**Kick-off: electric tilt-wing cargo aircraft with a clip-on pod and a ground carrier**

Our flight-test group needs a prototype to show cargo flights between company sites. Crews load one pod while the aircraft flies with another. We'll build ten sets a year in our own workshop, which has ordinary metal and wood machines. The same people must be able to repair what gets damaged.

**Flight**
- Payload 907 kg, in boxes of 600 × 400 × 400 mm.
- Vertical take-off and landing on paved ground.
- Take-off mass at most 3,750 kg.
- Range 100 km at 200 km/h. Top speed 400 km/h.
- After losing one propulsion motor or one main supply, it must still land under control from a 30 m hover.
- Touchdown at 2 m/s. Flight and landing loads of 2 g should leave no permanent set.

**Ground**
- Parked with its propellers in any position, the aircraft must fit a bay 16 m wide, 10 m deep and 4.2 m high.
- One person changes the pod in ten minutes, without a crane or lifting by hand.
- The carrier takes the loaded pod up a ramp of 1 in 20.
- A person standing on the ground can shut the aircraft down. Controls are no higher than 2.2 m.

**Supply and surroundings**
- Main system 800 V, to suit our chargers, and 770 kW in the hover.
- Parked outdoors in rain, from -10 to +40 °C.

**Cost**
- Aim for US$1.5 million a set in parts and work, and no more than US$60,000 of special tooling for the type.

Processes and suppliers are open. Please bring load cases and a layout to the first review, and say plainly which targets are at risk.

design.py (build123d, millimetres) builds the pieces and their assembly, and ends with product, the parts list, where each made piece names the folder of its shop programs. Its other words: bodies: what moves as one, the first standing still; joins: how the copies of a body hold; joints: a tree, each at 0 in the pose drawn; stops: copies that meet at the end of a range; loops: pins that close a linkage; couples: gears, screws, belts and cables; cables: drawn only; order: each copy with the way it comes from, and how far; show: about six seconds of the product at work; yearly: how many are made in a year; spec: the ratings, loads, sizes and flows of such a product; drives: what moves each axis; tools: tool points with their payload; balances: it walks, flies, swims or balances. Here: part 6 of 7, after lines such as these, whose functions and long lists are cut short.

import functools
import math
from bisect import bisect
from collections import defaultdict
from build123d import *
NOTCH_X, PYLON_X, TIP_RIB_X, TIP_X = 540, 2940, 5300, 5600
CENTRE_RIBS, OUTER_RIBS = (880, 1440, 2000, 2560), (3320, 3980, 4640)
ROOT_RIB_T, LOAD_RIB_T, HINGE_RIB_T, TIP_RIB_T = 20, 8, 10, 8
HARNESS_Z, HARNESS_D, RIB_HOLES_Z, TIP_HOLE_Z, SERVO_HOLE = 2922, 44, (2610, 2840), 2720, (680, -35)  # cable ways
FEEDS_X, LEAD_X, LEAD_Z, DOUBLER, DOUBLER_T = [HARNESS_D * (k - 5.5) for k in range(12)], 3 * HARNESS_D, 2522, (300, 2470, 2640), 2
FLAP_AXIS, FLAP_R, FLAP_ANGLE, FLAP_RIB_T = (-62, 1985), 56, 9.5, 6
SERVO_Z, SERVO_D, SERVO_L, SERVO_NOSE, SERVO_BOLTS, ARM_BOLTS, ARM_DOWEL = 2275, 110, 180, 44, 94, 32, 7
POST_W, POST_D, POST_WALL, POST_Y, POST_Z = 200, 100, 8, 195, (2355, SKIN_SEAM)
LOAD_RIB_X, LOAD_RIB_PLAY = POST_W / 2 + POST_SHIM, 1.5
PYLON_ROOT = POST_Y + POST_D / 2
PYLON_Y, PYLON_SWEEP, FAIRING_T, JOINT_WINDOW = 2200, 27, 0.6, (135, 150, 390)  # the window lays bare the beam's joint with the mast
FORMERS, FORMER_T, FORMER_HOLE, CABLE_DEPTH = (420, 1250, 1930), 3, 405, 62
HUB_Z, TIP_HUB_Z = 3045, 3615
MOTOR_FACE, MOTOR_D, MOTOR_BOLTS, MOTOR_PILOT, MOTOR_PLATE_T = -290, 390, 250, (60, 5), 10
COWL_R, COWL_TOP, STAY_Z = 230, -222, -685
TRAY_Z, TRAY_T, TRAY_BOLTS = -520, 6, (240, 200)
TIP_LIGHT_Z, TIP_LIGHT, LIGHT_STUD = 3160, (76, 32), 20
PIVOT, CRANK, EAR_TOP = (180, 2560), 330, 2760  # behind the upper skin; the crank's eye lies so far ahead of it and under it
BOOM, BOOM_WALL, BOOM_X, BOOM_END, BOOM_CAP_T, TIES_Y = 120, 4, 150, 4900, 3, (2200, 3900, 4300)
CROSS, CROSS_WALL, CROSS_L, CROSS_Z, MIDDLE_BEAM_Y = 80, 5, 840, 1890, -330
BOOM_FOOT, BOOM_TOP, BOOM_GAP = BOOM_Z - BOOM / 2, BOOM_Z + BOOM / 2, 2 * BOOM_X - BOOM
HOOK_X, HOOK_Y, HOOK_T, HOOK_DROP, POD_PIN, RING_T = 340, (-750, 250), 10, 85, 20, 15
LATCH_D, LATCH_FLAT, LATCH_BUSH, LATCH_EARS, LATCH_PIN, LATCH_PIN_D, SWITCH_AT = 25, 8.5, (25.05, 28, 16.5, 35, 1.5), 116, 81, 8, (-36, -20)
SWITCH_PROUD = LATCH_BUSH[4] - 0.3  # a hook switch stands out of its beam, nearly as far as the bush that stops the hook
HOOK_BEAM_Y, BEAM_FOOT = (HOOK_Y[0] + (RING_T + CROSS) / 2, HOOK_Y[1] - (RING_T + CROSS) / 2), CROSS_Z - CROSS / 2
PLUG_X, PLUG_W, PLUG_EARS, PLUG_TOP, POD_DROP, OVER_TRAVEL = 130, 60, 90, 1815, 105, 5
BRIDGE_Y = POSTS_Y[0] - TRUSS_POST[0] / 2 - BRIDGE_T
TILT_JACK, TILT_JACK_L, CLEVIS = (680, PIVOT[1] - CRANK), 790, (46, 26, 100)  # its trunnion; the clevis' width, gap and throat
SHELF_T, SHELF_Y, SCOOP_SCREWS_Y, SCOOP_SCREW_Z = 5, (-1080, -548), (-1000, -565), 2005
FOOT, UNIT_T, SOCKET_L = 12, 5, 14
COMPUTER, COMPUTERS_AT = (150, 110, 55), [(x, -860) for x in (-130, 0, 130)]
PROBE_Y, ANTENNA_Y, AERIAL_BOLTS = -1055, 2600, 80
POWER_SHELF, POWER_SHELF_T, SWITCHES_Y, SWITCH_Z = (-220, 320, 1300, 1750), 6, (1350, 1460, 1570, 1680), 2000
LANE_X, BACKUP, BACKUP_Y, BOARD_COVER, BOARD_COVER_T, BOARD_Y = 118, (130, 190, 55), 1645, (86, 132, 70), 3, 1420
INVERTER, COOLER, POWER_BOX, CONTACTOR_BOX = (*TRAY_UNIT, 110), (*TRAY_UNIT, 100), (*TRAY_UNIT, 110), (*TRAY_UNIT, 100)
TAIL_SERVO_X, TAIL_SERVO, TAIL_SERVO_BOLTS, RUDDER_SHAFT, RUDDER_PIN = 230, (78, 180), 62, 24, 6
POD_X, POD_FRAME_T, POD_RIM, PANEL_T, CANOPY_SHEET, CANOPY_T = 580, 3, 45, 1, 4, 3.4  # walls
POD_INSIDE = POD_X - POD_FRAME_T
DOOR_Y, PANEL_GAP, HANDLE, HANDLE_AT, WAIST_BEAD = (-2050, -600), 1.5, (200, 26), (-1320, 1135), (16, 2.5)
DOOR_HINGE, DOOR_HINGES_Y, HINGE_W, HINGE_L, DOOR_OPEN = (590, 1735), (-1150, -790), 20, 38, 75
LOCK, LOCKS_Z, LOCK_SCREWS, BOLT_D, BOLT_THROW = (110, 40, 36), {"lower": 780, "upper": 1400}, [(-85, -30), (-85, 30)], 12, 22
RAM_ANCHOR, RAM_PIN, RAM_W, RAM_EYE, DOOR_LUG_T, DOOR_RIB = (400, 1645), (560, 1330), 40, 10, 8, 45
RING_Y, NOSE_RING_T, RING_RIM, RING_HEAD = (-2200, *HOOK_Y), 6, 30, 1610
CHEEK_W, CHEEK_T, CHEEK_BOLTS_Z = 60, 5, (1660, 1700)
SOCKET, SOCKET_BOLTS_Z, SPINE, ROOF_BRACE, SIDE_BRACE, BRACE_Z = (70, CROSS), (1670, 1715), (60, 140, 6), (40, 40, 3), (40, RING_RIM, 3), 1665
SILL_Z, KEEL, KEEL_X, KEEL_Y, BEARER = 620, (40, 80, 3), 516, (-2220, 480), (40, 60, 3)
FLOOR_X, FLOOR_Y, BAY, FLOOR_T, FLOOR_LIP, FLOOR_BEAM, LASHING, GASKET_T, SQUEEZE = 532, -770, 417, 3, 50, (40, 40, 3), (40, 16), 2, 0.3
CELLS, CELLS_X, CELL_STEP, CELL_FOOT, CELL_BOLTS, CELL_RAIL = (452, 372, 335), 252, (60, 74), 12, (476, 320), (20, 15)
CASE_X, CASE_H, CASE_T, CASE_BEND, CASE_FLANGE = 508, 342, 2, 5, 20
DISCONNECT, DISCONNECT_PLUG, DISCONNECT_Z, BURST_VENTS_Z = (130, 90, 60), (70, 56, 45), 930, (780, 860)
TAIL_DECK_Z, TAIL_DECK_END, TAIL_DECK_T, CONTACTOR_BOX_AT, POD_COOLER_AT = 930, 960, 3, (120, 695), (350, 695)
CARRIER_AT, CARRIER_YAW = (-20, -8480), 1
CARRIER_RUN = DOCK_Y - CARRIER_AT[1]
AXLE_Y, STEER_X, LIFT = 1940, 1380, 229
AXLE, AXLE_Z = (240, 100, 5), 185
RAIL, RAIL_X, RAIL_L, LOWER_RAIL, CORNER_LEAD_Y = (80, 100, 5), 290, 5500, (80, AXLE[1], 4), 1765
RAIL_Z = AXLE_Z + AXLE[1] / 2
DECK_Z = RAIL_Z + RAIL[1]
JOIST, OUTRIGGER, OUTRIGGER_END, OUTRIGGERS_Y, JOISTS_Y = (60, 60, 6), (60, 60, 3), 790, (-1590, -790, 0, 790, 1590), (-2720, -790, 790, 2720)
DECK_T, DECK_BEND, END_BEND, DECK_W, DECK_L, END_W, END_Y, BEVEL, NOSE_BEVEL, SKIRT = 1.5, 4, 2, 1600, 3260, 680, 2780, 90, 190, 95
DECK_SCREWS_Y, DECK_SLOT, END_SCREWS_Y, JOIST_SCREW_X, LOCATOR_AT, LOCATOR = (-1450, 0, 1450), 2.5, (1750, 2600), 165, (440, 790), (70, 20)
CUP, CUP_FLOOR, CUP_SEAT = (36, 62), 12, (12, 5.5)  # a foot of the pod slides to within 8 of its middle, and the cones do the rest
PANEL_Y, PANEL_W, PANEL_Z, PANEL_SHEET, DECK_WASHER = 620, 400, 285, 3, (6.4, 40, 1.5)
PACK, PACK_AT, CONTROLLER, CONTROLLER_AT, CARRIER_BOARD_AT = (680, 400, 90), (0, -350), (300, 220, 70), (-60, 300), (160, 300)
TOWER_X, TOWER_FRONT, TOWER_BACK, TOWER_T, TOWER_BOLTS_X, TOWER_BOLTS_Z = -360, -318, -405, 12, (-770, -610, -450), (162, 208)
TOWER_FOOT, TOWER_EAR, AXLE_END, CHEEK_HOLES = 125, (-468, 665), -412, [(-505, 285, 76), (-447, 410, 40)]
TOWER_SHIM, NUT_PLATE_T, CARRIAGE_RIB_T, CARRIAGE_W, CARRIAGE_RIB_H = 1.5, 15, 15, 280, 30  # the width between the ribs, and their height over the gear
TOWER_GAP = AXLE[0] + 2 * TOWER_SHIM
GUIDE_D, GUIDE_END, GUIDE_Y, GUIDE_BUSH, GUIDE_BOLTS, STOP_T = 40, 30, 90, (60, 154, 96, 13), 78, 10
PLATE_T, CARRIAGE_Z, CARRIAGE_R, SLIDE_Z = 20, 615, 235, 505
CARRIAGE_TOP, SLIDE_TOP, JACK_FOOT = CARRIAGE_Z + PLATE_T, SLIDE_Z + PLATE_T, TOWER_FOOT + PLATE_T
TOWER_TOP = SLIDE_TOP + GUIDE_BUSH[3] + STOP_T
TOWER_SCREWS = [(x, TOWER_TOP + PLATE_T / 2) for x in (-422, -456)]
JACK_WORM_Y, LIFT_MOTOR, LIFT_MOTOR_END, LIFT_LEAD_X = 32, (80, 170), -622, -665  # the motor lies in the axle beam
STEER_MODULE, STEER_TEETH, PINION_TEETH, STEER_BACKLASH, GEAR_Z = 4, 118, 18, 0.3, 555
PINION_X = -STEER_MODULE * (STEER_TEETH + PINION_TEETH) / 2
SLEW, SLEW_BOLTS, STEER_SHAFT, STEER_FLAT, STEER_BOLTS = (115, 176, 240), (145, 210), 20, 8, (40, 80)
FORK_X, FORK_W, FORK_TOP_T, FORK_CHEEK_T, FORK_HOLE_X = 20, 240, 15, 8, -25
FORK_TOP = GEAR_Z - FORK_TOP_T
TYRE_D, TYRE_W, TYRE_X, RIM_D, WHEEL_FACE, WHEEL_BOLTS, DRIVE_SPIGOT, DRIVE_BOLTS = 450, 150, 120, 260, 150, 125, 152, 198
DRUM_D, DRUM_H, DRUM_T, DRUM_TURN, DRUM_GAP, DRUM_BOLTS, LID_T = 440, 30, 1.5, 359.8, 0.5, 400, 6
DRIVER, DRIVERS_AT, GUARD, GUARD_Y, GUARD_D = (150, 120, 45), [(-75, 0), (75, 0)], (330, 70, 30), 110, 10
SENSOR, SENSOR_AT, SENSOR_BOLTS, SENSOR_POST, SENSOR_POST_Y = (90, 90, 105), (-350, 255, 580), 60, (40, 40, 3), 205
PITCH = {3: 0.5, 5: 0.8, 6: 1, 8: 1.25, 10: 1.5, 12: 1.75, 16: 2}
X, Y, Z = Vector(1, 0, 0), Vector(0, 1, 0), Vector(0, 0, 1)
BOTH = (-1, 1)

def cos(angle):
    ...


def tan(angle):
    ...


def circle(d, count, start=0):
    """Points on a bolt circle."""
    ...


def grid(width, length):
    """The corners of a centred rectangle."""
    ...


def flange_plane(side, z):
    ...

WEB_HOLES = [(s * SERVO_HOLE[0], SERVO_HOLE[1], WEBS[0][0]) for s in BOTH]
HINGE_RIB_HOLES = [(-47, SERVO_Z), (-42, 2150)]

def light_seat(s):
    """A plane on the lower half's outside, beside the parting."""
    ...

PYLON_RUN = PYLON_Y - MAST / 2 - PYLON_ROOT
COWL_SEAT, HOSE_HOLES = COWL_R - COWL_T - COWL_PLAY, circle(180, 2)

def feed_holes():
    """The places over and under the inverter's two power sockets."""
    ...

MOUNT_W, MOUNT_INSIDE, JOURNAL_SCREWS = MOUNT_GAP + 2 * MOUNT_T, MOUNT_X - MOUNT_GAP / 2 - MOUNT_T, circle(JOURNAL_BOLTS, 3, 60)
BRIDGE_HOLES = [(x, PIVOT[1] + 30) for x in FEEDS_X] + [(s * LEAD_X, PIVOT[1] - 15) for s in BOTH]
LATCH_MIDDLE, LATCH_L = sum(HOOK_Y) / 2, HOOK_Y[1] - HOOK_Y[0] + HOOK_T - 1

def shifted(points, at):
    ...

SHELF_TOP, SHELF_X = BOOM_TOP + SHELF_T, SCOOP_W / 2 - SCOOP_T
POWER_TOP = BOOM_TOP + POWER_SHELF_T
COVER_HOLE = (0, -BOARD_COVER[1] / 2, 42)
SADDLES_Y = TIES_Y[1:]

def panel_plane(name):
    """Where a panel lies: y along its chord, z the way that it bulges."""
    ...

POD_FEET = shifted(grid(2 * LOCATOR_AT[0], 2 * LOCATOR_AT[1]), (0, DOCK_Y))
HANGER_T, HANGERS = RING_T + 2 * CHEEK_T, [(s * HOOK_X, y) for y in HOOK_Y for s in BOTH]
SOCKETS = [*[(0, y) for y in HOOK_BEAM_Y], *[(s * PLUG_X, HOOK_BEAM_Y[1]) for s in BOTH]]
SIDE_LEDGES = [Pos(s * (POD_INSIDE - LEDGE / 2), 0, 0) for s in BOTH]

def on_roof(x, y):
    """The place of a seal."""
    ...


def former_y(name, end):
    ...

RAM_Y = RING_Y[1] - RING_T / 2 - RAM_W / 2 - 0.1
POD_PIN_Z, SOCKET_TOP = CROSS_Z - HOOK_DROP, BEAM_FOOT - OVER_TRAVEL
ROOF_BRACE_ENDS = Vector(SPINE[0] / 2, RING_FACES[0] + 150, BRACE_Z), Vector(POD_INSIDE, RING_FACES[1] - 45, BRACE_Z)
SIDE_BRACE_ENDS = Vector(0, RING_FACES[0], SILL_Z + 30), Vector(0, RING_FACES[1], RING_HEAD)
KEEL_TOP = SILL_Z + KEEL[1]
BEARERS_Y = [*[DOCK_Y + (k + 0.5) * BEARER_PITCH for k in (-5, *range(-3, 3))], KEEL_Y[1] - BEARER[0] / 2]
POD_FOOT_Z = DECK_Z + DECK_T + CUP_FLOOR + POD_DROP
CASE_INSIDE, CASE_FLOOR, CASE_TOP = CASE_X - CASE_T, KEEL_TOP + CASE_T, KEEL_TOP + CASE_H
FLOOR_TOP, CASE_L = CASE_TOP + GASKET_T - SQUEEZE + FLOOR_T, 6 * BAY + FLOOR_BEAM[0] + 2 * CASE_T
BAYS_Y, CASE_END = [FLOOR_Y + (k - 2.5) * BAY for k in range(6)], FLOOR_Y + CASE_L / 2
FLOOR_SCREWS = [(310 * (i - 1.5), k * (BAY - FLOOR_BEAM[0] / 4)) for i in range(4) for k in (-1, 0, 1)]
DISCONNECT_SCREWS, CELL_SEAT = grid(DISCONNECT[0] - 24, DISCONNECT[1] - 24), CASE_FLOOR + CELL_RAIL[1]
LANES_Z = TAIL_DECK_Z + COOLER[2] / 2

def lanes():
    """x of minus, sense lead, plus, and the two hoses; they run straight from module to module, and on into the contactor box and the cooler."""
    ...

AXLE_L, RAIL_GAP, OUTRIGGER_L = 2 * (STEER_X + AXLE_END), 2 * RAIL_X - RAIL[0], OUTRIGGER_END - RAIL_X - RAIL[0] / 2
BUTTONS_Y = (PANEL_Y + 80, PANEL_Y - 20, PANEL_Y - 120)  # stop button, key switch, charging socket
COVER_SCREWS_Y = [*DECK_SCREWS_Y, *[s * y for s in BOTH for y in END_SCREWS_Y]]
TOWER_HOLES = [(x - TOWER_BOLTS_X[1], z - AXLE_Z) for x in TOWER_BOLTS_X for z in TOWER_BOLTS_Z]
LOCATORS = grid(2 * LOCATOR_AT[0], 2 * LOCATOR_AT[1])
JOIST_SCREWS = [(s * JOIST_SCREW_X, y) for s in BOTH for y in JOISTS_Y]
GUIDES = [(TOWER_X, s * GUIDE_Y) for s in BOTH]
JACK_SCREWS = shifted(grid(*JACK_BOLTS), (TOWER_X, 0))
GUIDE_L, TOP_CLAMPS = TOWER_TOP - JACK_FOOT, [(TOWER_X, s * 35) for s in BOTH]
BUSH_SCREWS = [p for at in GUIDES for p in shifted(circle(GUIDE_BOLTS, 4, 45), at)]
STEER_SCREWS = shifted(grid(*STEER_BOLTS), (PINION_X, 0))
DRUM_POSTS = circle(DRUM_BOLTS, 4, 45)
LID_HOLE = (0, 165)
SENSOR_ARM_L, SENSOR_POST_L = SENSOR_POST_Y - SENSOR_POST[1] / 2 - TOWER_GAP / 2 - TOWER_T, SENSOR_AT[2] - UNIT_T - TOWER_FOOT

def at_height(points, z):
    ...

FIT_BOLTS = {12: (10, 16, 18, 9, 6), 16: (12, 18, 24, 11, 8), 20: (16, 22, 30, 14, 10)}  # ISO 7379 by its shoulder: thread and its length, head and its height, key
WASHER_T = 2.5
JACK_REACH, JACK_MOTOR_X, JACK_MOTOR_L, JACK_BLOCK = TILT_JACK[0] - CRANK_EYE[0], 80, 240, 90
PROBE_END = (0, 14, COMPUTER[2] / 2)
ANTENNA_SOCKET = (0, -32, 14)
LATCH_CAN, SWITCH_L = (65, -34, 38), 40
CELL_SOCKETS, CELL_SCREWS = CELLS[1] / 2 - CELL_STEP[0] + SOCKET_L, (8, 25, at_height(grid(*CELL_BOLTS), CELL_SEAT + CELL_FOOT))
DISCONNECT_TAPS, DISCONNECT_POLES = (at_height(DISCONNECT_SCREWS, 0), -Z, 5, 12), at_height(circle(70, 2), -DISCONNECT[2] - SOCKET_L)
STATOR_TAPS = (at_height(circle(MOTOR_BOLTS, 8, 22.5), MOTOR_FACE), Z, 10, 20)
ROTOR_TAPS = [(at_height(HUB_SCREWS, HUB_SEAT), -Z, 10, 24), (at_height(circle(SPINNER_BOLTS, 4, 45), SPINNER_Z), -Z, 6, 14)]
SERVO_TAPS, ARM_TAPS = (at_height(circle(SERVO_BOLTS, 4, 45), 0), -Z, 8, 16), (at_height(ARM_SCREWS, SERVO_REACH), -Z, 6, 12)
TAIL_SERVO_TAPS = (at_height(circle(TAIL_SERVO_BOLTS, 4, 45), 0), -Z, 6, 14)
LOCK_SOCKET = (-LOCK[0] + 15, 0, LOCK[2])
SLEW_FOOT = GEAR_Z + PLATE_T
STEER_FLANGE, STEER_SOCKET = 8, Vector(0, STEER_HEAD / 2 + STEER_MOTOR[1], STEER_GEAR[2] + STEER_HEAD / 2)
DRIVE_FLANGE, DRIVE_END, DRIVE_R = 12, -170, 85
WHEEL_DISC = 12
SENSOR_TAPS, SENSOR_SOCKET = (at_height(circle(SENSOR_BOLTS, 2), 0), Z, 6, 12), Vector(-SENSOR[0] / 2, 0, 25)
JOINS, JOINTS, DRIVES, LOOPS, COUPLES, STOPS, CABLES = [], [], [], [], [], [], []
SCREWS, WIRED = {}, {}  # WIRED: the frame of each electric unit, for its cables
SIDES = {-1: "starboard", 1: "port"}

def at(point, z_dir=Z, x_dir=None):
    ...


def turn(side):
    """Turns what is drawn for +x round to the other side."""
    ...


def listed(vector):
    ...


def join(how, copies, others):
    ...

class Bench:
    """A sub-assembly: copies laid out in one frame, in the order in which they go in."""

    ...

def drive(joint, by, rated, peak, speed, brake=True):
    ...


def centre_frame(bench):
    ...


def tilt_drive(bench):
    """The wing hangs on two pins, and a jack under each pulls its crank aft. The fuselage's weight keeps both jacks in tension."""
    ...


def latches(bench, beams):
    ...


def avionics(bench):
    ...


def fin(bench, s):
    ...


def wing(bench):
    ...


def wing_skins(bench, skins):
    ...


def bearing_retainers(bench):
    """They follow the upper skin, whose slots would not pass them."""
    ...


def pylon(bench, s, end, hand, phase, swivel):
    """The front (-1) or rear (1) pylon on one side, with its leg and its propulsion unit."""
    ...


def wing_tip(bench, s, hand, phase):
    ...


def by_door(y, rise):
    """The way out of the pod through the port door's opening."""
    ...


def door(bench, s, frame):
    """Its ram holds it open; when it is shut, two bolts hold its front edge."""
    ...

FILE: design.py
def pod_frame(bench):
    """Gives the side frames."""
    rings = bench.put("Nose ring", Pos(0, RING_Y[0], 0))
    keels = bench.put("Keel", [Pos(s * KEEL_X, sum(KEEL_Y) / 2, KEEL_TOP - KEEL[1] / 2) for s in BOTH], Y * 300, weld=rings)
    for piece, y in (("Front ring", RING_Y[1]), ("Rear ring", RING_Y[2])):
        rings += bench.put(piece, Pos(0, y, 0), Y * 1300, weld=keels)
    bearers = bench.put("Bearer", [Pos(0, y, KEEL_TOP - BEARER[1] / 2) for y in BEARERS_Y], Z * 100, weld=keels)
    for x, y in POD_FEET:
        bench.put("Pod foot", Pos(x, y, POD_FOOT_Z), Z * -50, weld=[bearers[BEARERS_Y.index(y)]])
    group = bench.aside("battery case")
    case = group.put("Battery case", Pos(0, FLOOR_Y, 0))
    group.put("Battery rail", [at((s * CELLS_X + k * CELL_BOLTS[0] / 2, FLOOR_Y + BAY, CASE_FLOOR), Z, Y) for s in BOTH for k in BOTH], Z * 400, weld=case)
    beams = [group.put("Seam beam" if k % 2 else "Floor beam", Pos(0, FLOOR_Y + k * BAY, CASE_TOP - FLOOR_BEAM[1] / 2), Z * 100, weld=case)[0] for k in range(-3, 4)]
    for k, end in zip(BOTH, ("Front", "Rear")):
        wall = group.put(f"{end} case wall", Pos(0, FLOOR_Y + k * (CASE_L - CASE_T) / 2, 0), Y * (50 * k), weld=case + [beams[3 + 3 * k]])
    bench.take(group, Z * 10, Y * 2600)
    join("weld", case, keels + bearers)
    group = bench.aside("spine")
    spine = group.put("Spine", Pos(0, LATCH_MIDDLE, RING_HEAD + SPINE[1] / 2))
    sockets = [group.put(piece, Pos(0, y, 0), Y * (50 * k), weld=spine) for k, y, piece in zip(BOTH, HOOK_BEAM_Y, ("Cone socket", "Slotted socket"))]
    bench.take(group, Z * 200)
    frames = {}
    for s, block, head in zip(BOTH, sockets, rings[1:]):
        join("weld", block, [head])
        low, high = SIDE_BRACE_ENDS
        bench.put("Side brace", at(low + X * (s * (POD_INSIDE - RING_RIM / 2)), X, high - low), X * (100 * s), weld=rings[1:])
        frames[s] = bench.put("Side frame", Pos(s * (POD_X - POD_FRAME_T / 2), 0, 0), X * (100 * s), weld=rings)
        inner, outer = (Vector(s * p.X, p.Y, p.Z) for p in ROOF_BRACE_ENDS)
        bench.put("Roof brace", at(inner, Z * s, outer - inner), Z * 200, weld=spine + frames[s])
        bench.put("Frame knuckle", [at((s * DOOR_HINGE[0], y, DOOR_HINGE[1]), -Y, X) for y in DOOR_HINGES_Y], X * (50 * s), weld=frames[s])
    bench.put("Tail deck", Pos(0, 0, TAIL_DECK_Z), Y * 700, weld=wall + frames[-1] + frames[1])
    return frames


def pod_shell(bench, frames):
    """The panels are TIG-welded to the frames and to each other, with tight seams; the shell is then painted."""
    both = frames[-1] + frames[1]
    for s in BOTH:
        for part, end in (("nose", 1), ("rear", -1)):
            former = bench.put(f"{part.capitalize()} side former", Pos(0, former_y(part, end), 0) * turn(s), X * (50 * s), weld=frames[s])
            bench.put(f"{SIDES[s].capitalize()} {part} side", Location(), X * (400 * s), weld=frames[s] + former)
    canopy = panel_plane("canopy")
    ledges = [bench.put("Side ledge", canopy.location * place, canopy.z_dir * 200, weld=frames[s])[0] for s, place in zip(BOTH, SIDE_LEDGES)]
    for end in ("Front", "Rear"):
        last = bench.put(f"{end} ledge", canopy.location, canopy.z_dir * 200, weld=ledges)
    last = bench.put("Canopy bow", panel_plane("roof").location, Y * 100, weld=last)
    for piece, name in (("Roof", "roof"), ("Tail panel", "tail"), ("Rear belly", "rear belly"), ("Front belly", "front belly")):
        last = bench.put(piece, panel_plane(name).location, panel_plane(name).z_dir * 500, weld=both + last)
    return bench.put("Bumper seat", panel_plane("bumper").location, panel_plane("bumper").z_dir * 500, weld=both)


def battery(bench):
    """Two strings of 800 V, one on each side. The current runs forward through one half of each module, through the service disconnect, and back through the other halves."""
    bench.grommets(CASE_T, [(s * x, CASE_END, LANES_Z) for s in BOTH for x in lanes()], Y)
    round_case = (X * (POD_INSIDE - 24), Y * -150, Z * CASE_H, X * -CASE_X, *by_door(CASE_END, 50))
    bench.fittings(["Burst vent"] * 2, [(0, CASE_END, z) for z in BURST_VENTS_Z], Y, CASE_T, round_case, by_door(CASE_END, CASE_H))
    for s in BOTH:
        for piece, size, (x, y) in (("Contactor box", CONTACTOR_BOX, CONTACTOR_BOX_AT), ("Cooler", COOLER, POD_COOLER_AT)):
            WIRED[piece.lower(), s] = bench.box(piece, size, Pos(s * x, y, TAIL_DECK_Z) * Rot(0, 0, 90), then=by_door(y, 150))
        place = at((s * CASE_INSIDE, BAYS_Y[1], DISCONNECT_Z), X * s, Y)
        bench.put("Service disconnect", place, X * (-100 * s), Z * 250, X * 1500)
        WIRED["disconnect", s] = bench.within(place)
        WIRED["disconnect", s].screws(5, 10, at_height(DISCONNECT_SCREWS, CASE_T), -Z)
    for y in BAYS_Y[:1:-1]:
        bench.put("Battery module", [Pos(s * CELLS_X, y, 0) * turn(s) for s in BOTH], *by_door(y, CASE_H + 10))
    for y in (FLOOR_Y + 2 * k * BAY for k in (1, 0, -1)):
        bench.put("Floor gasket", Pos(0, y, CASE_TOP), *by_door(y, 80))
        bench.put("Pod floor", Pos(0, y, FLOOR_TOP), *by_door(y, 80))
        bench.screws(5, 12, at_height(shifted(FLOOR_SCREWS, (0, y)), FLOOR_TOP), -Z, button=True, then=by_door(y, 80))


def pod(bench):
    frames = pod_frame(bench)
    seat = pod_shell(bench, frames)
    for k, y in zip(BOTH, HOOK_Y):
        bench.put("Hanger cheek", [Pos(s * HOOK_X, y + side * (RING_T + CHEEK_T) / 2, 0) for s in BOTH for side in BOTH], Z * 150)
        bench.screws(10, 40, [(s * HOOK_X, y + k * HANGER_T / 2, z) for s in BOTH for z in CHEEK_BOLTS_Z], Y * -k, HANGER_T, then=by_door(y, -300), nut_then=by_door(y, -300))
    bench.put("Power socket", [Pos(*p) for p in SOCKETS[2:]], Z * 250)
    bench.screws(10, 30, [(s * PLUG_X, HOOK_Y[1] + RING_T / 2, z) for s in BOTH for z in SOCKET_BOLTS_Z], -Y, then=by_door(HOOK_Y[1], -300))
    for piece, points in (("Hanger seal", HANGERS), ("Socket seal", SOCKETS)):
        bench.put(piece, [on_roof(*p) for p in points], Z * 150, glue=["Roof-1"])
    battery(bench)
    for s in BOTH:
        door(bench, s, frames[s])
    canopy, bumper = panel_plane("canopy"), panel_plane("bumper")
    bed = bench.put("Glazing bed", canopy.location, canopy.z_dir * 200, glue=["Side ledge-1", "Side ledge-2", "Front ledge-1", "Rear ledge-1"])
    bench.put("Canopy", canopy.location, canopy.z_dir * 500, glue=bed)
    bench.put("Bumper", bumper.location, bumper.z_dir * 500, glue=seat)


def sensor(bench, cheek):
    """y runs out from the tower's middle to the post."""
    _, y, z = SENSOR_AT
    arm = bench.put("Sensor arm", Pos(0, TOWER_GAP / 2 + TOWER_T + SENSOR_ARM_L / 2, TOWER_FOOT + SENSOR_POST[1] / 2 + 4), Y * 50, weld=cheek)
    post = bench.put("Sensor post", Pos(0, SENSOR_POST_Y, TOWER_FOOT + SENSOR_POST_L / 2), Y * 50, weld=arm)
    bench.put("Sensor plate", Pos(0, y, z - UNIT_T), Z * 50, weld=post)
    bench.put("Sensor head", Pos(0, y, z), Z * 80)
    bench.screws(6, 12, [(x, y, z - UNIT_T) for x, _ in circle(SENSOR_BOLTS, 2)], Z)


def corner(bench, s, end, axle, first):
    name = f"{SIDES[s]} {'front' if end < 0 else 'rear'}"
    lift, fork, wheel, pinion = (f"{name} {part}" for part in ("lift", "steering", "wheel", "pinion"))
    bench = bench.within(Pos(s * STEER_X, end * AXLE_Y, 0) * turn(s))
    tower = bench.aside(f"{name} tower")
    foot = tower.put("Tower foot", Pos(0, 0, TOWER_FOOT))
    cheeks = {k: tower.put("Tower cheek", Pos(0, k * (TOWER_GAP + TOWER_T) / 2, 0), Y * (50 * k), weld=foot) for k in BOTH}
    if end < 0:
        sensor(tower.within(Pos(SENSOR_AT[0], 0, 0) * turn(s)), cheeks[s])
    walls = [bench.within(at((TOWER_BOLTS_X[1], k * AXLE[0] / 2, AXLE_Z), Y * k, X)) for k in BOTH]
    for wall in walls:
        wall.put("Axle nut plate", Pos(0, 0, -AXLE[2] - NUT_PLATE_T), X * 460, glue=[axle])
    bench.take(tower, Z * 150)
    for k, wall in zip(BOTH, walls):
        wall.put("Tower shim", Location(), Y * (-150 * k))
        wall.screws(12, 35, at_height(TOWER_HOLES, TOWER_SHIM + TOWER_T), -Z)
    jack = bench.unit([("Lift actuator case", "chassis"), ("Lift actuator rod", lift)], Pos(TOWER_X, 0, JACK_FOOT), X * 350)
    bench.screws(8, 35, at_height(JACK_SCREWS, TOWER_FOOT), Z)
    bench.grommets(AXLE[2], [(LIFT_LEAD_X, JACK_WORM_Y, RAIL_Z)], Z)
    bench.put("Spline shaft", [Pos(*p, JACK_FOOT + GUIDE_L / 2) for p in GUIDES], Z * 450)
    low = bench.put("Stop ring", [Pos(*p, JACK_FOOT) for p in GUIDES], Z * 450, glue=foot)

    group = bench.aside(f"{name} carriage", lift)
    plate = group.put("Carriage", Pos(0, 0, CARRIAGE_Z))
    ribs = group.put("Carriage rib", [Pos(0, k * (CARRIAGE_W + CARRIAGE_RIB_T) / 2, 0) for k in BOTH], Z * -50, weld=plate)
    group.put("Guide plate", Pos(0, 0, SLIDE_Z), Z * -100, weld=ribs)
    bushes = group.put("Spline nut", [Pos(*p, SLIDE_TOP) for p in GUIDES], Z * 200)
    group.screws(8, 30, at_height(BUSH_SCREWS, SLIDE_TOP + GUIDE_BUSH[3]), -Z)
    group.unit([("Slewing ring inner", lift), ("Slewing ring outer", fork)], Location(), Z * -60)
    group.screws(8, 35, at_height(circle(SLEW_BOLTS[0], 6), CARRIAGE_TOP), -Z)
    gear = group.put("Steering gear", Pos(0, 0, GEAR_Z), Z * -100, body=fork)
    weld = group.aside(f"{name} fork", fork)
    top = weld.put("Fork top", Pos(0, 0, FORK_TOP))
    leg = weld.put("Fork leg", Pos(FORK_X, 0, TYRE_D / 2), Z * -50, weld=top)
    weld.put("Fork cheek", [Pos(0, k * (FORK_W - FORK_CHEEK_T) / 2, 0) for k in BOTH], X * -100, weld=top + leg)
    group.take(weld, Z * -100)
    group.screws(8, 50, at_height(circle(SLEW_BOLTS[1], 6), FORK_TOP), Z, body=fork)
    hub = group.within(at((0, 0, TYRE_D / 2), X, Y), fork)
    drive(wheel, hub.unit([("Wheel drive case", fork), ("Wheel drive flange", wheel)], Location(), Z * -350), 200, 400, 380)
    hub.screws(10, 30, at_height(circle(DRIVE_BOLTS, 6), FORK_X - DRIVE_FLANGE), Z)
    hub.put("Carrier wheel", Location(), Z * 200, body=wheel)
    hub.screws(12, 30, at_height(circle(WHEEL_BOLTS, 6, 30), WHEEL_FACE + WHEEL_DISC), -Z, body=wheel)
    shaft = group.within(Pos(PINION_X, 0, 0) * Rot(0, 0, 180 / PINION_TEETH), pinion)
    motor = group.lay("Steering motor case", [Pos(PINION_X, 0, CARRIAGE_TOP) * turn(s * end)]) + shaft.lay("Steering motor shaft", [Pos(0, 0, CARRIAGE_TOP)])
    drive(fork, group.step(motor, [Z * 250]), 250, 500, 60)
    group.screws(6, 20, at_height(STEER_SCREWS, CARRIAGE_TOP + STEER_FLANGE), -Z)
    small = shaft.put("Steering pinion", Pos(0, 0, GEAR_Z), Z * -60)
    shaft.put("Large washer", at((0, 0, GEAR_Z), -Z), Z * -30)
    shaft.screws(10, 20, [(0, 0, GEAR_Z - WASHER_T)], Z)
    group.put("Drum post", [Pos(*p, CARRIAGE_TOP) for p in DRUM_POSTS], Z * 50)
    cover, lid_top = group.aside(f"{name} drum"), CARRIAGE_TOP + DRUM_H + LID_T
    lid = cover.put("Drum lid", Pos(0, 0, lid_top - LID_T))
    cover.put("Drum", Pos(0, 0, CARRIAGE_TOP) * turn(-1), Z * -50, weld=lid)
    cover.put("Guard", [Pos(0, k * GUARD_Y, lid_top - LID_T) for k in BOTH], Z * 50, weld=lid)
    cover.grommets(LID_T, [(*LID_HOLE, lid_top)], Z)
    group.take(cover, Z * 150)
    group.screws(6, 12, at_height(DRUM_POSTS, lid_top), -Z, button=True)
    WIRED["corner", s, end] = bench, fork, [group.box("Motor driver", DRIVER, Pos(*place, lid_top) * Rot(0, 0, 90)) for place in DRIVERS_AT]
    bench.take(group, Z * 700)

    bench.screws(12, 40, [(TOWER_X, 0, SLIDE_TOP)], -Z, body=lift)
    head = bench.aside(f"{name} tower top")
    bridge = head.put("Tower top", Pos(0, 0, TOWER_TOP))
    high = head.put("Stop ring", [Pos(*p, TOWER_TOP - STOP_T) for p in GUIDES], Z * -50, glue=bridge)
    bench.take(head, Z * 250)
    for k in BOTH:
        bench.screws(8, 30, [(x, k * (TOWER_GAP / 2 + TOWER_T), z) for x, z in TOWER_SCREWS], Y * -k)

    if first:
        CARRIER_JOINT.update(moves=lift)
        bench.joint(lift, lift, (TOWER_X, 0, CARRIAGE_Z), Z, [0, LIFT], "slide", moves="chassis")
    else:
        bench.joint(lift, "chassis", (TOWER_X, 0, CARRIAGE_Z), -Z, [0, LIFT], "slide")
    drive(lift, jack[::-1] if first else jack, 10000, 13000, 10)
    STOPS.extend([{"joint": lift, "at": 0, "between": [bushes[0], high[0]]}, {"joint": lift, "at": LIFT, "between": [bushes[0], low[0]]}])
    bench.joint(fork, lift, (0, 0, GEAR_Z), Z, [-180, 180])
    bench.joint(pinion, lift, (PINION_X, 0, GEAR_Z), Z)
    bench.joint(wheel, fork, (TYRE_X, 0, TYRE_D / 2), X * -s)
    COUPLES.append({"follows": pinion, "drive": fork, "ratio": -STEER_TEETH / PINION_TEETH, "between": small + gear})


def carrier(bench):
    rails = bench.put("Rail", [Pos(s * RAIL_X, 0, RAIL_Z + RAIL[1] / 2) for s in BOTH])
    axles = bench.put("Axle beam", [Pos(0, s * AXLE_Y, AXLE_Z) for s in BOTH], Z * -100, weld=rails)
    lower = [bench.put("Lower rail", Pos(s * RAIL_X, 0, AXLE_Z), Z * -150, weld=[rail, *axles])[0] for s, rail in zip(BOTH, rails)]
    z, riggers = DECK_Z - JOIST[1] / 2, {}
    bench.put("Joist", [Pos(0, y, z) for y in JOISTS_Y], Z * 100, weld=rails)
    for s, rail in zip(BOTH, rails):
        for y in OUTRIGGERS_Y:
            piece = "Locator outrigger" if abs(y) == LOCATOR_AT[1] else "Outrigger"
            riggers[s, y] = bench.put(piece, Pos(s * (OUTRIGGER_END - OUTRIGGER_L / 2), y, z) * turn(s), X * (100 * s), weld=[rail])
        for k, y in zip(BOTH, OUTRIGGERS_Y[::4]):
            bench.put("Deck end", Pos(0, y + k * (OUTRIGGER[0] + DECK_T) / 2, 0) * turn(s), Y * (50 * k), weld=riggers[s, y])
    bench.put("Equipment pan", Pos(0, 0, RAIL_Z), Z * -150, weld=lower)
    bench.put("Control panel", Pos(-OUTRIGGER_END, 0, 0), X * -50, weld=riggers[-1, OUTRIGGERS_Y[2]] + riggers[-1, OUTRIGGERS_Y[3]])
    for k in BOTH:
        bench.grommets(RAIL[2], [(k * RAIL[0] / 2 - RAIL_X, y, PANEL_Z) for y in BUTTONS_Y], X * k)
        bench.grommets(LOWER_RAIL[2], at_height(shifted(grid(2 * RAIL_X, 2 * CORNER_LEAD_Y), (k * RAIL[0] / 2, 0)), AXLE_Z), X * k)
    bench.fittings(("Stop button", "Key switch", "Charging socket"), [(-OUTRIGGER_END - PANEL_SHEET, y, PANEL_Z) for y in BUTTONS_Y], -X, PANEL_SHEET)
    WIRED["pack"] = bench.box("Carrier battery", PACK, Pos(*PACK_AT, RAIL_Z) * Rot(0, 0, 90))
    WIRED["controller"] = bench.box("Carrier controller", CONTROLLER, Pos(*CONTROLLER_AT, RAIL_Z) * Rot(0, 0, 90))
    WIRED["carrier board"] = bench.board(Pos(*CARRIER_BOARD_AT, RAIL_Z))
    for s in BOTH:
        for end in BOTH:
            corner(bench, s, end, axles[end > 0], s < 0 and end < 0)
    bench.put("Deck", Pos(0, 0, DECK_Z), Z * 300)
    bench.put("End cover", [Pos(0, 0, DECK_Z) * turn(s) for s in BOTH], Z * 300)
    washers = grid(2 * JOIST_SCREW_X, 2 * LOCATOR_AT[1])
    bench.screws(6, 12, at_height([(s * RAIL_X, y) for s in BOTH for y in COVER_SCREWS_Y] + [p for p in JOIST_SCREWS if p not in washers], DECK_Z + DECK_T), -Z, button=True)
    bench.put("Deck washer", [Pos(*p, DECK_Z + DECK_T) for p in washers], Z * 20)
    bench.screws(6, 12, at_height(washers, DECK_Z + DECK_T + DECK_WASHER[2]), -Z, button=True)
    bench.put("Locator", [Pos(*p, DECK_Z + DECK_T) for p in LOCATORS], Z * 50)
    bench.screws(6, 16, at_height(LOCATORS, DECK_Z + DECK_T + CUP_SEAT[1]), -Z)


CARRIER_FRAME = Pos(*CARRIER_AT, 0) * Rot(0, 0, CARRIER_YAW)
CARRIER_JOINT = {
    "name": "travel", "type": "turn-slide", "on": "frame", "at": [*CARRIER_AT, 0], "axis": listed(Vector(-CARRIER_AT[0], CARRIER_RUN).normalized()), "about": [0, 0, 1],
    "range": {"slide": [0, CARRIER_RUN], "turn": [-CARRIER_YAW, 0]}, "loose": True,
}
AIRFRAME = Bench("airframe", "frame")
CENTRE = AIRFRAME.aside("centre frame")
latches(CENTRE, centre_frame(CENTRE))
avionics(CENTRE)
WING = Bench("wing", "wing", steps=AIRFRAME.steps)
wing_skins(WING, wing(WING))
bearing_retainers(WING)
AIRFRAME.take(CENTRE, Vector(0, 0.2, -1) * 900)  # the wing stays in its jig, and the frame is raised to it
tilt_drive(AIRFRAME)
ON_WING = AIRFRAME.within(Location(), "wing")
# side, end, way of turning seen from above, and the angles at which blades and castor stand
for unit in ((-1, -1, 1, -2, 0), (1, -1, -1, 16, 30), (-1, 1, -1, -27, 0), (1, 1, 1, -5, 0)):
    pylon(ON_WING, *unit)
for side, hand, phase in ((-1, 1, 0), (1, -1, -36)):
    wing_tip(ON_WING, side, hand, phase)
    fin(AIRFRAME, side)
POD = AIRFRAME.aside("pod", "pod")
pod(POD)
AIRFRAME.take(POD, Z * -POD_DROP)
for end, y in zip(BOTH, HOOK_Y):  # at the first docking the bolts go in through the shut hooks
    pins = [Vector(side * HOOK_X, y + end * HANGER_T / 2, POD_PIN_Z) for side in BOTH]
    AIRFRAME.put("Pod pin", [at(p, Y * end) for p in pins], Y * (60 * end), body="pod")
    for side, p in zip(BOTH, pins):
        AIRFRAME.put("Lock nut M16", at(p - Y * (end * HANGER_T), Y * -end), Y * (-30 * end), X * (400 * side), body="pod")
# The carrier lifts the pod to its stop, so that the hooks swing free; below them it stands on the carrier
AIRFRAME.joint("pod", "frame", (0, LATCH_MIDDLE, POD_PIN_Z), -Z, [-OVER_TRAVEL, POD_DROP], "slide", comes_out=True, after={"port latch": 60, "starboard latch": 60}, holds_by=["Hook-1", "Pod pin-1"])
STOPS.append({"joint": "pod", "at": -OVER_TRAVEL, "between": ["Cone socket-1", "Front beam-1"]})
JOINTS.append(CARRIER_JOINT)
CARRIER = Bench("carrier", "chassis", CARRIER_FRAME)
carrier(CARRIER)
AIRFRAME.take(CARRIER, Y * -200)


# ---------------------------------------------------------------- cables and hoses
ORANGE, WIRE, LIGHT, HOSE = "orange rubber", "black rubber", "grey rubber", "blue rubber"


def cable(d, finish, *runs):
    """Each run goes straight between its corners, with bends of three and a half diameters' radius; from one run to the next the cable bows freely."""
    through = []
    for corners in runs:
        legs = [b - a for (_, a), (_, b) in zip(corners, corners[1:])]
        ways = [leg.normalized() for leg in legs]
        for k, (body, point) in enumerate(corners):
            if 0 < k < len(legs):
                room = min(legs[k - 1].length * (0.95 if k == 1 else 0.49), legs[k].length * (0.95 if k == len(legs) - 1 else 0.49))
                reach = min(max(3.5 * d * tan(ways[k - 1].get_angle(ways[k]) / 2), d), room)
                through += [[body, listed(point - ways[k - 1] * reach), listed(ways[k - 1])], [body, listed(point + ways[k] * reach), listed(ways[k])]]
            else:
                through.append([body, listed(point), listed(ways[min(k, len(legs) - 1)])])
    CABLES.append({"d": d, "finish": finish, "through": through})


def into_wing(x, z, y):
    """From a grommet in the upper skin straight in, as far as y."""
    plane = flange_plane(1, z)
    hole = plane.origin + X * x
    return hole + plane.z_dir * 5, hole + plane.z_dir * ((y - hole.Y) / plane.z_dir.Y)


def feed(s, end, own, top):
    """To the front (-1), tip (0) or rear (1) inverter of one side, from that side's own (1) or the other (-1) distribution box. The two supplies keep apart in the wing."""
    x, y, z = s * (LEAD_X + (1.5 * own + end) * HARNESS_D), 30 * end, RIB_HOLES_Z[own < 0]
    mouth, foot = WIRED["power box", s * own].lead(-1, -s * end, 230 if own > 0 else 150 + 20 * s, row=own < 0)
    riser = [mouth, foot] + AIRFRAME.run((x, foot[1].Y, BRIDGE_HOLES[0][1]), (x, BRIDGE_Y - 3, BRIDGE_HOLES[0][1]))
    hole, inside = into_wing(x, PIVOT[1], y)
    way, (reach, lane) = ON_WING.run(hole, inside, *[(x, y, z)][:own < 0]), feed_holes()[1]
    if end:
        arm, hand = ON_WING.within(Pos(s * PYLON_X, 0, 0) * turn(end)), s * end * own
        down = lambda run: (hand * HARNESS_D / 2, PYLON_ROOT + run, POST_Z[1] - CABLE_DEPTH / cos(PYLON_SWEEP) - run * tan(PYLON_SWEEP))
        x, under = s * (PYLON_X + own * HARNESS_D / 2), (-hand * reach, lane, STAY_Z - 90)
        way += ON_WING.run((x if own > 0 else s * (CENTRE_RIBS[-1] + 180), y, z), (x, y, HARNESS_Z))
        way += arm.run(down((down(0)[2] - HARNESS_Z) / tan(PYLON_SWEEP)), down(PYLON_RUN - 160)) + top.run((under[0], 70, STAY_Z - 185))
    else:
        under = (-s * own * reach, lane, TIP_HOLE_Z - 25 * own - TIP_HUB_Z)
        way += ON_WING.run((s * (OUTER_RIBS[-1] + 100), y, z), (s * (TIP_RIB_X - 60), 40, TIP_HUB_Z + under[2]))
    cable(24, LIGHT, riser, way + top.run(under, (*under[:2], TRAY_Z - INVERTER[0] / 2 - SOCKET_L)))


def unit_cables(top, inverter, cooler, tip):
    """The coolant runs from the cooler through the inverter and the motor."""
    reach = MOTOR_FACE - TRAY_Z - INVERTER[0] / 2 - SOCKET_L
    rise, level, low, (inlet, outlet) = reach / 2, MOTOR_FACE - reach / 2, TRAY_Z - INVERTER[0] / 2 - SOCKET_L, HOSE_HOLES
    for column in BOTH:
        cable(26, ORANGE, inverter.lead(1, column, reach))
    corners = [(-175, -110, level), (-175, 106, low - rise)][:1 + tip]
    cable(14, HOSE, inverter.lead(1, 1, rise, row=1) + top.run(*corners) + cooler.lead(-1, -tip, rise)[::-1])
    cable(14, HOSE, inverter.lead(1, 0, rise, row=1) + top.run((115, -135, level), (*inlet, level), (*inlet, MOTOR_FACE)))
    cable(14, HOSE, top.run((*outlet, MOTOR_FACE), (*outlet, level)) + (cooler.lead(1, -1, rise) if tip else cooler.lead(-1, -1, 70))[::-1])
    cable(6, WIRE, inverter.lead(-1, -1, 23, row=1) + top.run((145, -125, low - 23), (145, 106, low - 23)) + (cooler.lead(-1, 1, 23) if tip else cooler.lead(1, 0, 23))[::-1])

def wing_cables(s):
    for end, name in ((-1, "front"), (0, "tip"), (1, "rear")):
        unit = WIRED[f"{SIDES[s]} {name} propeller"]
        for own in BOTH:
            feed(s, end, own, unit[0])
        unit_cables(*unit, not end)
    (top, inverter, _), seat = WIRED[f"{SIDES[s]} tip propeller"], light_seat(s)
    cable(5, WIRE, inverter.lead(-1, 0, 25) + top.run((-50 * s, -65, STAY_Z + 18), (-150 * s, -65, STAY_Z + 18)) + ON_WING.run(seat.offset(-90).origin, seat.offset(-LIGHT_STUD).origin))
    x, beside, z, (mouth, bend) = s * LEAD_X, s * (MOUNT_INSIDE - 40), BRIDGE_HOLES[-1][1], WIRED["power box", s].lead(1, -s, 40, row=1)
    riser = [mouth, bend] + AIRFRAME.run((beside, bend[1].Y, bend[1].Z), (beside, BRIDGE_Y + 70, bend[1].Z), (x, BRIDGE_Y + 70, z), (x, BRIDGE_Y - 3, z))
    back = lambda k, more=0, place=(FLAP_AXIS[0], SERVO_Z): (s * (PYLON_X + k * (LOAD_RIB_X + LOAD_RIB_T + SERVO_L + more)), *place)
    (hole, inside), web = into_wing(x, LEAD_Z, FLAP_AXIS[0]), Vector(WEB_HOLES[s > 0])
    cable(10, WIRE, riser, ON_WING.run(hole, inside, (beside, inside.Y, RIB_HOLES_Z[0]), (web.X, inside.Y, RIB_HOLES_Z[0]), web, (web.X, inside.Y, SERVO_Z), back(-1)))
    cable(8, WIRE, ON_WING.run(back(-1), back(-1, 40), back(-1, 40, HINGE_RIB_HOLES[1]), back(1, 40, HINGE_RIB_HOLES[1]), back(1, 40), back(1)))


def frame_cables(s):
    box, backup, board, computer, run = WIRED["power box", s], WIRED["backup", s], WIRED["board", s], WIRED["computers"][1 + s], AIRFRAME.run
    plug, over, tunnel_x = Vector(s * PLUG_X, HOOK_BEAM_Y[1], BEAM_FOOT - 15), POWER_TOP + COVER_HOLE[2], s * 20

    def tunnel(lane, y, z):
        """Down between the booms behind the distribution boxes, forward to y, and on to the height z."""
        start, level = POWER_SHELF[2] - 90 - 20 * lane, BOOM_FOOT + 30 + 15 * lane
        return run((tunnel_x, start, over), (tunnel_x, start, level), (tunnel_x, y, level), (tunnel_x, y, z))

    for row, k in enumerate(BOTH):  # plus and minus
        start, (mouth, top) = plug + Vector(15 * s * k, PLUG_W / 2), box.lead(1, s, 100 + 36 * row, row)
        cable(22, ORANGE, run(start, start + Y * 170, (top[1].X + 28 * s * row, top[1].Y, plug.Z)) + [top, mouth])
    drop = POWER_SHELF[2] - 70
    cable(5, WIRE, board.way_out("contactor", 110) + run((tunnel_x, drop, over), (tunnel_x, drop, plug.Z), plug - X * (s * PLUG_W), plug - X * (s * PLUG_W / 2)))
    cable(5, WIRE, board.way_out("supply", 25) + backup.lead(-1, s, 237)[::-1])
    cable(12, WIRE, box.lead(1, -s, 100) + backup.lead(-1, -s, 100)[::-1])
    cable(8, WIRE, box.lead(1, 0, 180) + tunnel(2, SHELF_Y[1] + 60, over) + computer.lead(1, 0, 100)[::-1])
    cable(6, LIGHT, computer.lead(-1, s, 30) + WIRED["computers"][1].lead(-1, -s, 30)[::-1])
    cable(6, LIGHT, computer.lead(-1, 0, 0)[:1] + run(Vector(COMPUTERS_AT[1 + s][0], PROBE_Y, SHELF_TOP) + PROBE_END))
    aerial, lane = Vector(s * BOOM_X, ANTENNA_Y, BOOM_TOP) + ANTENNA_SOCKET, lambda y, z: (s * 6, y, z)
    way = run(aerial + Y * 6, aerial - Y * 30, lane(aerial.Y - 60, aerial.Z), lane(aerial.Y - 160, BOOM_TOP - 10), lane(SHELF_Y[1] + 30, BOOM_TOP - 10), lane(SHELF_Y[1] + 10, over))
    cable(5, LIGHT, way + computer.lead(1, s, 80)[::-1])
    can = Vector(s * (HOOK_X - LATCH_CAN[0]), MIDDLE_BEAM_Y - CROSS / 2 - LATCH_CAN[2], CROSS_Z + LATCH_CAN[1])
    cable(8, WIRE, box.lead(1, 0, 200) + tunnel(1, can.Y, can.Z) + run(can))
    cross, low, outside = MIDDLE_BEAM_Y + 150, BOOM_FOOT - 12, s * (CROSS_L / 2 + 25)
    for k, y in zip(BOTH, HOOK_BEAM_Y):
        switch = Vector(s * (HOOK_X + SWITCH_AT[0]), y + k * (CROSS / 2 + SWITCH_PROUD - SWITCH_L), CROSS_Z + SWITCH_AT[1])
        cable(5, LIGHT, board.way_out("first loop", 130) + tunnel(0, cross, low) + run((outside, cross, low), (outside, switch.Y - 20 * k, switch.Z), switch - Y * (20 * k), switch))
    behind = lambda k, x, y, z: run((POWER_SHELF[1] - 47, SWITCHES_Y[k], SWITCH_Z), (x, SWITCHES_Y[k], SWITCH_Z), (x, y, SWITCH_Z), (x, y, z))
    way, x = board.way_out("second loop", 80 - 8 * s), BOOM_X + BOOM / 2 + 30
    for k in (0, 1):  # stop button and key, then master switch and charging socket
        cable(5, LIGHT, behind(k, x, way[-1][1].Y, over + 12 - 12 * s) + way[::-1])
        mouth, bend = backup.lead(1, -s * k, 60 - 15 * s - 12 * k)
        cable(6, WIRE, behind(2 + k, x + 10 * k, bend[1].Y, bend[1].Z) + [bend, mouth])
    for k in BOTH:  # one motor of each jack hangs on each box; the leads go over to the jack along its trunnions' axis
        (mouth, bend), rise, inner, end = WIRED["power box", k].lead(1, 0, 100 + 15 * k - 30 * k * s, row=1), 8 * (1 - k * s), -s * JACK_MOTOR_X, JACK_MOTOR_L - TILT_JACK_L
        x, z = s * LANE_X, TILT_JACK[1] + rise
        way = [mouth, bend] + run(*[(bend[1].X, bend[1].Y, z)][:k != s], (x, bend[1].Y, z), (x, TILT_JACK[0], z))
        across = [(inner, 45, end / 4), (-inner, 45, end / 2), (-inner, 0, end + 60)] if rise else []
        cable(10, WIRE, way + WIRED[f"{SIDES[s]} jack"].run((inner, rise, 0), *across, (-k * JACK_MOTOR_X, 0, end)))
    servo, side, x = WIRED["tail servo", s], Vector(0, s * TAIL_SERVO[0] / 2, 30 - TAIL_SERVO[1]), s * (BOOM_GAP / 2 + 6)
    cable(8, WIRE, box.lead(1, -s, 900, row=1) + run((x, TIES_Y[0], BOOM_TOP + 10), (x, SADDLES_Y[1] + 30, BOOM_TOP + 10)) + servo.run(side + Y * (70 * s), side))


def pod_cables(s):
    box, run, disconnect = WIRED["contactor box", s], POD.run, WIRED["disconnect", s]
    for x, kind in zip(lanes(), ((22, ORANGE), (8, LIGHT), (22, ORANGE), (20, HOSE), (20, HOSE))):
        ends = [y - CELL_SOCKETS for y in BAYS_Y[3:]] + [box.lead(-1, 0, 0)[0][1].Y]
        for y, end in zip(BAYS_Y[2:], ends):
            cable(*kind, run((s * x, y + CELL_SOCKETS, LANES_Z), (s * x, end, LANES_Z)))
    for k, x, pole in zip(BOTH, lanes()[:3:2], DISCONNECT_POLES[::-1]):
        cable(22, ORANGE, run((s * x, BAYS_Y[2] - CELL_SOCKETS, LANES_Z), (s * x, BAYS_Y[1] + pole[0], LANES_Z)) + disconnect.run(Vector(pole) - Z * 50, pole))
        foot, (mouth, bend) = Vector(s * PLUG_X - 18 * k, HOOK_BEAM_Y[1], RING_HEAD), box.lead(1, k, 85)
        cable(22, ORANGE, [mouth, bend] + run((bend[1].X, bend[1].Y, foot.Z - 130), foot - Z * 85, foot))
    loom, inner, under = box.lead(1, 0, 130), Vector(s * (PLUG_X + SOCKET[0] / 2), HOOK_BEAM_Y[1], RING_HEAD + 15), RING_HEAD - 25
    high, beside = run((loom[1][1].X, loom[1][1].Y, RING_HEAD - 150), (s * 220, CASE_END, under)), s * (CASE_X + 17)
    cable(6, WIRE, loom + high + run((s * 220, inner.Y, under), (s * 220, inner.Y, inner.Z), inner))
    cable(6, WIRE, loom + WIRED["cooler", s].lead(1, 0, 130)[::-1])
    cable(6, WIRE, loom + high + run((s * 260, RAM_Y - 260, under), (s * RAM_ANCHOR[0], RAM_Y - 260, RAM_ANCHOR[1]), (s * RAM_ANCHOR[0], RAM_Y - 180, RAM_ANCHOR[1])),
          WIRED["ram", s].run((-RAM_W / 2 - 20, 0, 60), (-RAM_W / 2, 0, 60)))
    way = loom + run((beside, loom[1][1].Y + 20, LANES_Z), (beside, DOOR_Y[0] - 20, LANES_Z))
    for height in LOCKS_Z:
        cable(6, WIRE, way + WIRED[f"{SIDES[s]} door {height} bolt"].run(Vector(LOCK_SOCKET) + Z * 30, LOCK_SOCKET))


def corner_cables(s, end):
    corner_, fork, (first, second) = WIRED["corner", s, end]
    run, near, lift, low = corner_.run, -s * end, first.body, AXLE_Z  # near: the side toward the carrier's middle
    beside, lid = near * (AXLE_Y - CORNER_LEAD_Y - 4), CARRIAGE_TOP + DRUM_H + LID_T
    rib = lambda y: run((TOWER_BACK, y, SLIDE_Z), (TOWER_FRONT, y, SLIDE_TOP), (-200, y, lid + DRIVER[2] / 2), body=lift)
    for d, lane in ((14, 0), (6, 13))[:1 + (end < 0)]:
        x, y = s * (RAIL_GAP / 2 - 22 + lane), end * (CORNER_LEAD_Y + 4 - lane)
        way = WIRED["controller"].lead(end, -s, 55 - lane) + CARRIER.run((x, CONTROLLER_AT[1] + end * (240 - lane), RAIL_Z + 15), (x, end * 1400, RAIL_Z + 15), (x - 45 * s, y, low))
        if lane:
            mouth = Vector(SENSOR_AT[0], near * SENSOR_AT[1], SENSOR_AT[2]) + SENSOR_SOCKET
            post = (SENSOR_AT[0] - SENSOR_POST[0] / 2 - d, beside + near * lane)
            cable(d, WIRE, way + run((*post, low), (*post, mouth.Z - 150), mouth - Vector(25, 0, 50), mouth - X * 25, mouth))
        else:
            cable(d, WIRE, way + run((LIFT_LEAD_X, beside, low)), rib(beside) + first.lead(near, 0, 80)[::-1])
    cable(8, LIGHT, first.lead(-near, -1, 55) + second.lead(-near, 1, 55)[::-1])
    plug = Vector(PINION_X, -near * STEER_SOCKET.Y, CARRIAGE_TOP + STEER_SOCKET.Z)
    cable(8, LIGHT, first.lead(-near, 1, 125) + run(plug - Y * (33 * near), plug, body=lift))
    (x, z, _), lane = CHEEK_HOLES[0], beside - near * 11
    cable(8, LIGHT, first.lead(near, 1, 62) + rib(lane)[::-1], run((x, lane, z), (x, JACK_WORM_Y, z), (LIFT_LEAD_X, JACK_WORM_Y, z), (LIFT_LEAD_X, JACK_WORM_Y, low), (LIFT_MOTOR_END, JACK_WORM_Y, low)))
    coil = at_height(circle(240, 8, 135)[:7], CARRIAGE_TOP + DRUM_H / 2 + 2)  # it winds up and lets out as the fork turns
    cable(8, LIGHT, second.lead(1, 0, 60) + run((LID_HOLE[0] + 24, LID_HOLE[1], lid + 18), (LID_HOLE[0] - 20, LID_HOLE[1], coil[0][2]), *coil, body=lift)
          + run((FORK_HOLE_X, 20, coil[0][2]), (FORK_HOLE_X, 0, SLEW_FOOT), (FORK_HOLE_X, 0, TYRE_D / 2 + DRIVE_R), body=fork))


def carrier_cables():
    pack, controller, board, run = WIRED["pack"], WIRED["controller"], WIRED["carrier board"], CARRIER.run
    fitting = lambda k, x: run((-OUTRIGGER_END - PANEL_SHEET + 47, BUTTONS_Y[k], PANEL_Z), (x, BUTTONS_Y[k], PANEL_Z))
    cable(18, ORANGE, pack.lead(1, 0, 35) + controller.lead(-1, 0, 35)[::-1])
    cable(10, WIRE, fitting(2, -212) + run((-212, 50, PANEL_Z)) + pack.lead(1, 1, 46)[::-1])
    cable(5, WIRE, fitting(0, CARRIER_BOARD_AT[0]) + board.plug("second loop", 40)[::-1])
    cable(5, WIRE, fitting(1, -220) + run((-190, BUTTONS_Y[0] - 30, PANEL_Z + 20), (100, BUTTONS_Y[0] - 30, PANEL_Z + 20)) + board.plug("first loop", 40)[::-1])
    for name in ("supply", "contactor"):
        cable(5, WIRE, board.plug(name, 40) + pack.lead(1, -1, 40)[::-1])


carrier_cables()
for side in BOTH:
    frame_cables(side)
    pod_cables(side)
    wing_cables(side)
    for end in BOTH:
        corner_cables(side, end)


def female(points, along, d, depth):
    return [{"male": False, "d": d, "pitch": PITCH[d], "from": listed(Vector(p)), "to": listed(Vector(p) + along * depth)} for p in points]


def male(d, start, end, pitch=None):
    return [{"male": True, "d": d, "pitch": pitch or PITCH[d], "from": [0, 0, start], "to": [0, 0, end]}]


def captive(d, length, points):
    return [{**thread, "male": True} for thread in female(points, -Z, d, length)]


def bought(name, material, finish, grams, threads=None):
    return {"bought": name, "material": material, "finish": finish, "grams": grams, **({"threads": threads} if threads else {})}


def fit_bolt(d, length, grams):
    thread, tail = FIT_BOLTS[d][:2]
    return bought(f"shoulder screw {d} x {length}, M{thread}, ISO 7379, 12.9, zinc flake", "steel", "zinc steel", grams, male(thread, -length, -length - tail))


SHEET, PLATE, ALLOY, STEEL, STAINLESS = "aluminium 5052-H32", "aluminium 6061-T6", "aluminium 7075-T6", "alloy steel 42CrMo4", "stainless steel 420"
SILVER, BLUE, GREY, SLATE, BLACK, BARE = "#b9bcc4 paint", "#5f6a7c paint", "#7d8494 paint", "#6d6f75 paint", "#1d1f24 paint", "aluminium"
# material, finish: pieces
MADE = {
    (SHEET, SILVER): "Centre lower skin, Centre upper skin, Centre nose skin, Servo hatch, Port lower skin, Starboard lower skin, Port upper skin, Starboard upper skin, "
                     "Port nose skin, Starboard nose skin, Cable doubler, "
                     "Inner flaperon skin, Outer flaperon skin, Spinner, "
                     "Fin skin, Rudder skin, Port nose side, Port door, Port rear side, Starboard nose side, Starboard door, Starboard rear side, Tail panel, Rear belly, Front belly, Bumper, "
                     "Nose side former, Rear side former, Front door former, Rear door former",
    ("ASA", SILVER): "Port lower tip, Port upper tip, Starboard lower tip, Starboard upper tip, Left nacelle, Right nacelle",
    (SHEET, BLUE): "Left pylon fairing, Right pylon fairing",
    (SHEET, GREY): "Deck, End cover",
    (SHEET, SLATE): "Leg fairing, Strut shield",
    (PLATE, SLATE): "Leg mast",
    (SHEET, BLACK): "Roof, Canopy bow, Scoop, Scoop divider, Drum",
    (SHEET, BARE): "Centre rear channel, Centre front channel, Outer rear channel, Outer front channel, Strap packing, Seam strap, Seam tab, Waist stay, Foot stay, "
                   "Nose rib, Middle rib, Tail rib, Flap spar, Post shim, Tower shim, Bumper seat, Battery case, Front case wall, Rear case wall, Tail deck, Pod floor, Avionics shelf, Power shelf",
    (PLATE, BARE): "Centre stringer, Outer stringer, Splice plate, Cleat, Shear clip, Hinge rib, Flaperon rib, Short flaperon rib, Horn, Servo arm, Push rod, "
                   "Tip rib, Boom, Boom doubler, Boom cap, Boom tie, Middle beam, Rear beam, Jack beam, Cable bridge, Mount gusset, Girder gusset, Nut block, Nut strip, "
                   "Upper chord, Girder post, Girder brace, Rear diagonal, Cabane post, Cabane brace, Cabane head, Cross tube, Girder tie, Plan brace, Sway brace, Pivot lug, Jack lug, "
                   "Tilt spacer, Fin root rib, Fin first rib, Fin second rib, Fin middle rib, Fin outer rib, Fin tip rib, Fin spar, Rear fin spar, Fin saddle, Servo bracket, Rudder bracket, Rudder rib, "
                   "Side frame, Door frame, Door lug, Door rib, Nose ring, Front ring, Rear ring, Keel, Bearer, Pod foot, Cone socket, Slotted socket, "
                   "Spine, Roof brace, Side brace, Battery rail, Floor beam, Seam beam, Frame knuckle, Door knuckle, Door strike, Side ledge, Front ledge, Rear ledge, "
                   "Post diaphragm, Root doubler, Edge strap, Upper pylon former, Lower pylon former, Leg former, Lower leg former, Leg foot, Scoop bow",
    (PLATE, BLACK): "Load rib, Pylon post, Rail, Lower rail, Axle beam, Joist, Outrigger, Locator outrigger, Equipment pan, Control panel, Tower cheek, Tower foot, Tower top, Carriage, "
                    "Guide plate, Carriage rib, Fork top, Fork leg, Fork cheek, Drum lid, Guard, Sensor arm, Sensor post, Sensor plate, Tip stub, Tip mast, Motor plate, Cowl stay, Tip stay, Baffle, Unit tray, "
                    "Pylon beam, Beam cap, Front beam, Lower chord, Nose chord, Nose post, Deck end",
    (ALLOY, BARE): "Centre spar cap, Outer spar cap, Root rib, Flange strap, Strap nut bar, Post nut bar, Axle nut plate, Rudder root rib, Steering gear",
    (STEEL, "steel"): "Tilt pin, Crank pin, Steering pinion",
    ("phosphor bronze", "phosphor bronze"): "Trunnion bush",
    ("PA12", "grey plastic"): "Board cover",
    (STAINLESS, "stainless steel"): "Hook, Latch shaft, Guide cone, Pin cap, Bearing retainer, Hanger cheek, Link sleeve",
    ("maple", "#3a3d45 paint"): "Anticlockwise blade, Clockwise blade",
    ("acetal (POM)", "black plastic"): "Locator",
    ("rubber NBR", "black rubber"): "Stop ring",
    ("rubber EPDM", "black rubber"): "Hanger seal, Socket seal, Floor gasket",
    ("foam", "black rubber"): "Door seal",
    ("acrylic", "#1c2538 plastic"): "Canopy",
    ("FR4", "green plastic"): "Interlock board",
}
CASED, BRIGHT, DARK = ("aluminium", "black paint"), ("steel", "steel"), ("steel", "black paint")
MOTOR = "liquid-cooled propulsion motor 800 V 160 kW 1200 N m, 275 kW 1750 N m for one minute, with two windings, two resolvers and a slip ring"
PITCH_HUB = "electric variable-pitch hub for four blades, 400 N m, with servo motor 28 V 200 W, self-locking bevel gearbox, encoder and driver, 80 kN a grip"
SERVO = "rotary servo actuator 28 V 300 N m with three-stage planetary gear, brake, encoder and driver"
TAIL = "rotary servo actuator 28 V 150 N m with three-stage planetary gear, brake, encoder and driver"
TILT = "sealed ball screw jack 28 V 30 kN, 45 kN peak, 120 kN static, stroke 680, with two 1.2 kW brake motors on a differential, no-back, end stops, two encoders and drivers"
PIVOT_BEARING = "maintenance-free spherical plain bearing GE35, 35 x 55 x 25, 224 kN static"
LATCH = "self-locking worm gear motor 28 V 120 N m with driver, hollow output 25"
CASTOR = "oleo-pneumatic landing strut, stroke 180, 9 kN standing and 25 kN landing, with castor 280 x 90 and a brake that locks wheel and swivel"
RAM = "self-locking linear actuator 28 V 2 kN, stroke 230, with driver, pinch stop and hand release"
DOOR_LOCK = "self-locking electric bolt actuator 28 V 500 N, bolt 12, throw 22, holding 10 kN, with driver, end switches and hand release"
JACK = "self-locking worm-gear screw jack 25 kN, 20:1, keyed screw Tr 24 x 5, stroke 229, with servo motor 48 V 750 W 2.4 N m 3000 rpm, brake, encoder and end switches"
STEER = "servo motor 48 V 400 W 1.27 N m 3000 rpm with right-angle planetary gear 40:1, 45 N m, brake and absolute encoder"
HUB = "planetary wheel motor 48 V 1.5 kW 25:1 with spring brake"
BOUGHT = {
    "Motor stator": bought(MOTOR, *CASED, 22500, female(*STATOR_TAPS)),
    "Motor rotor": bought(MOTOR, *CASED, 14000, [thread for taps in ROTOR_TAPS for thread in female(*taps)]),
    "Pitch hub": bought(PITCH_HUB, "aluminium", "aluminium", 7000),
    "Blade grip": bought(PITCH_HUB, "aluminium", "aluminium", 1700),
    **{f"{way} boot": {**bought("self-adhesive polyurethane erosion tape for propellers, 0.5 thick, 855 long", "TPU", "#3a3d45 plastic", 28), "flexible": True} for way in ("Anticlockwise", "Clockwise")},
    "Inverter": bought("liquid-cooled twin inverter 800 V 2 x 200 A with two isolated inputs and link capacitors", *CASED, 7000),
    "Cooler": bought("radiator with fan and twin coolant pump 28 V 250 W", *CASED, 3500),
    "Servo case": bought(SERVO, *CASED, 4600, female(*SERVO_TAPS)),
    "Servo output": bought(SERVO, *BRIGHT, 600, female(*ARM_TAPS)),
    "Tail servo case": bought(TAIL, *CASED, 2700, female(*TAIL_SERVO_TAPS)),
    "Tail servo output": bought(TAIL, *BRIGHT, 150),
    "Tilt jack case": bought(TILT, "aluminium", "aluminium", 24000),
    "Tilt jack rod": bought(TILT, *BRIGHT, 6000),
    "Latch motor case": bought(LATCH, *CASED, 1800),
    "Latch motor hub": bought(LATCH, *BRIGHT, 500),
    "Tilt bearing inner": bought(PIVOT_BEARING, *BRIGHT, 120),
    "Tilt bearing outer": bought(PIVOT_BEARING, *BRIGHT, 115),
    "Crank bush": bought("flanged composite bush 25 x 28 x 21.5, flange 35", *BRIGHT, 25),
    "Hinge bush": bought("flanged composite bush 16 x 18 x 12, flange 24", *BRIGHT, 6),
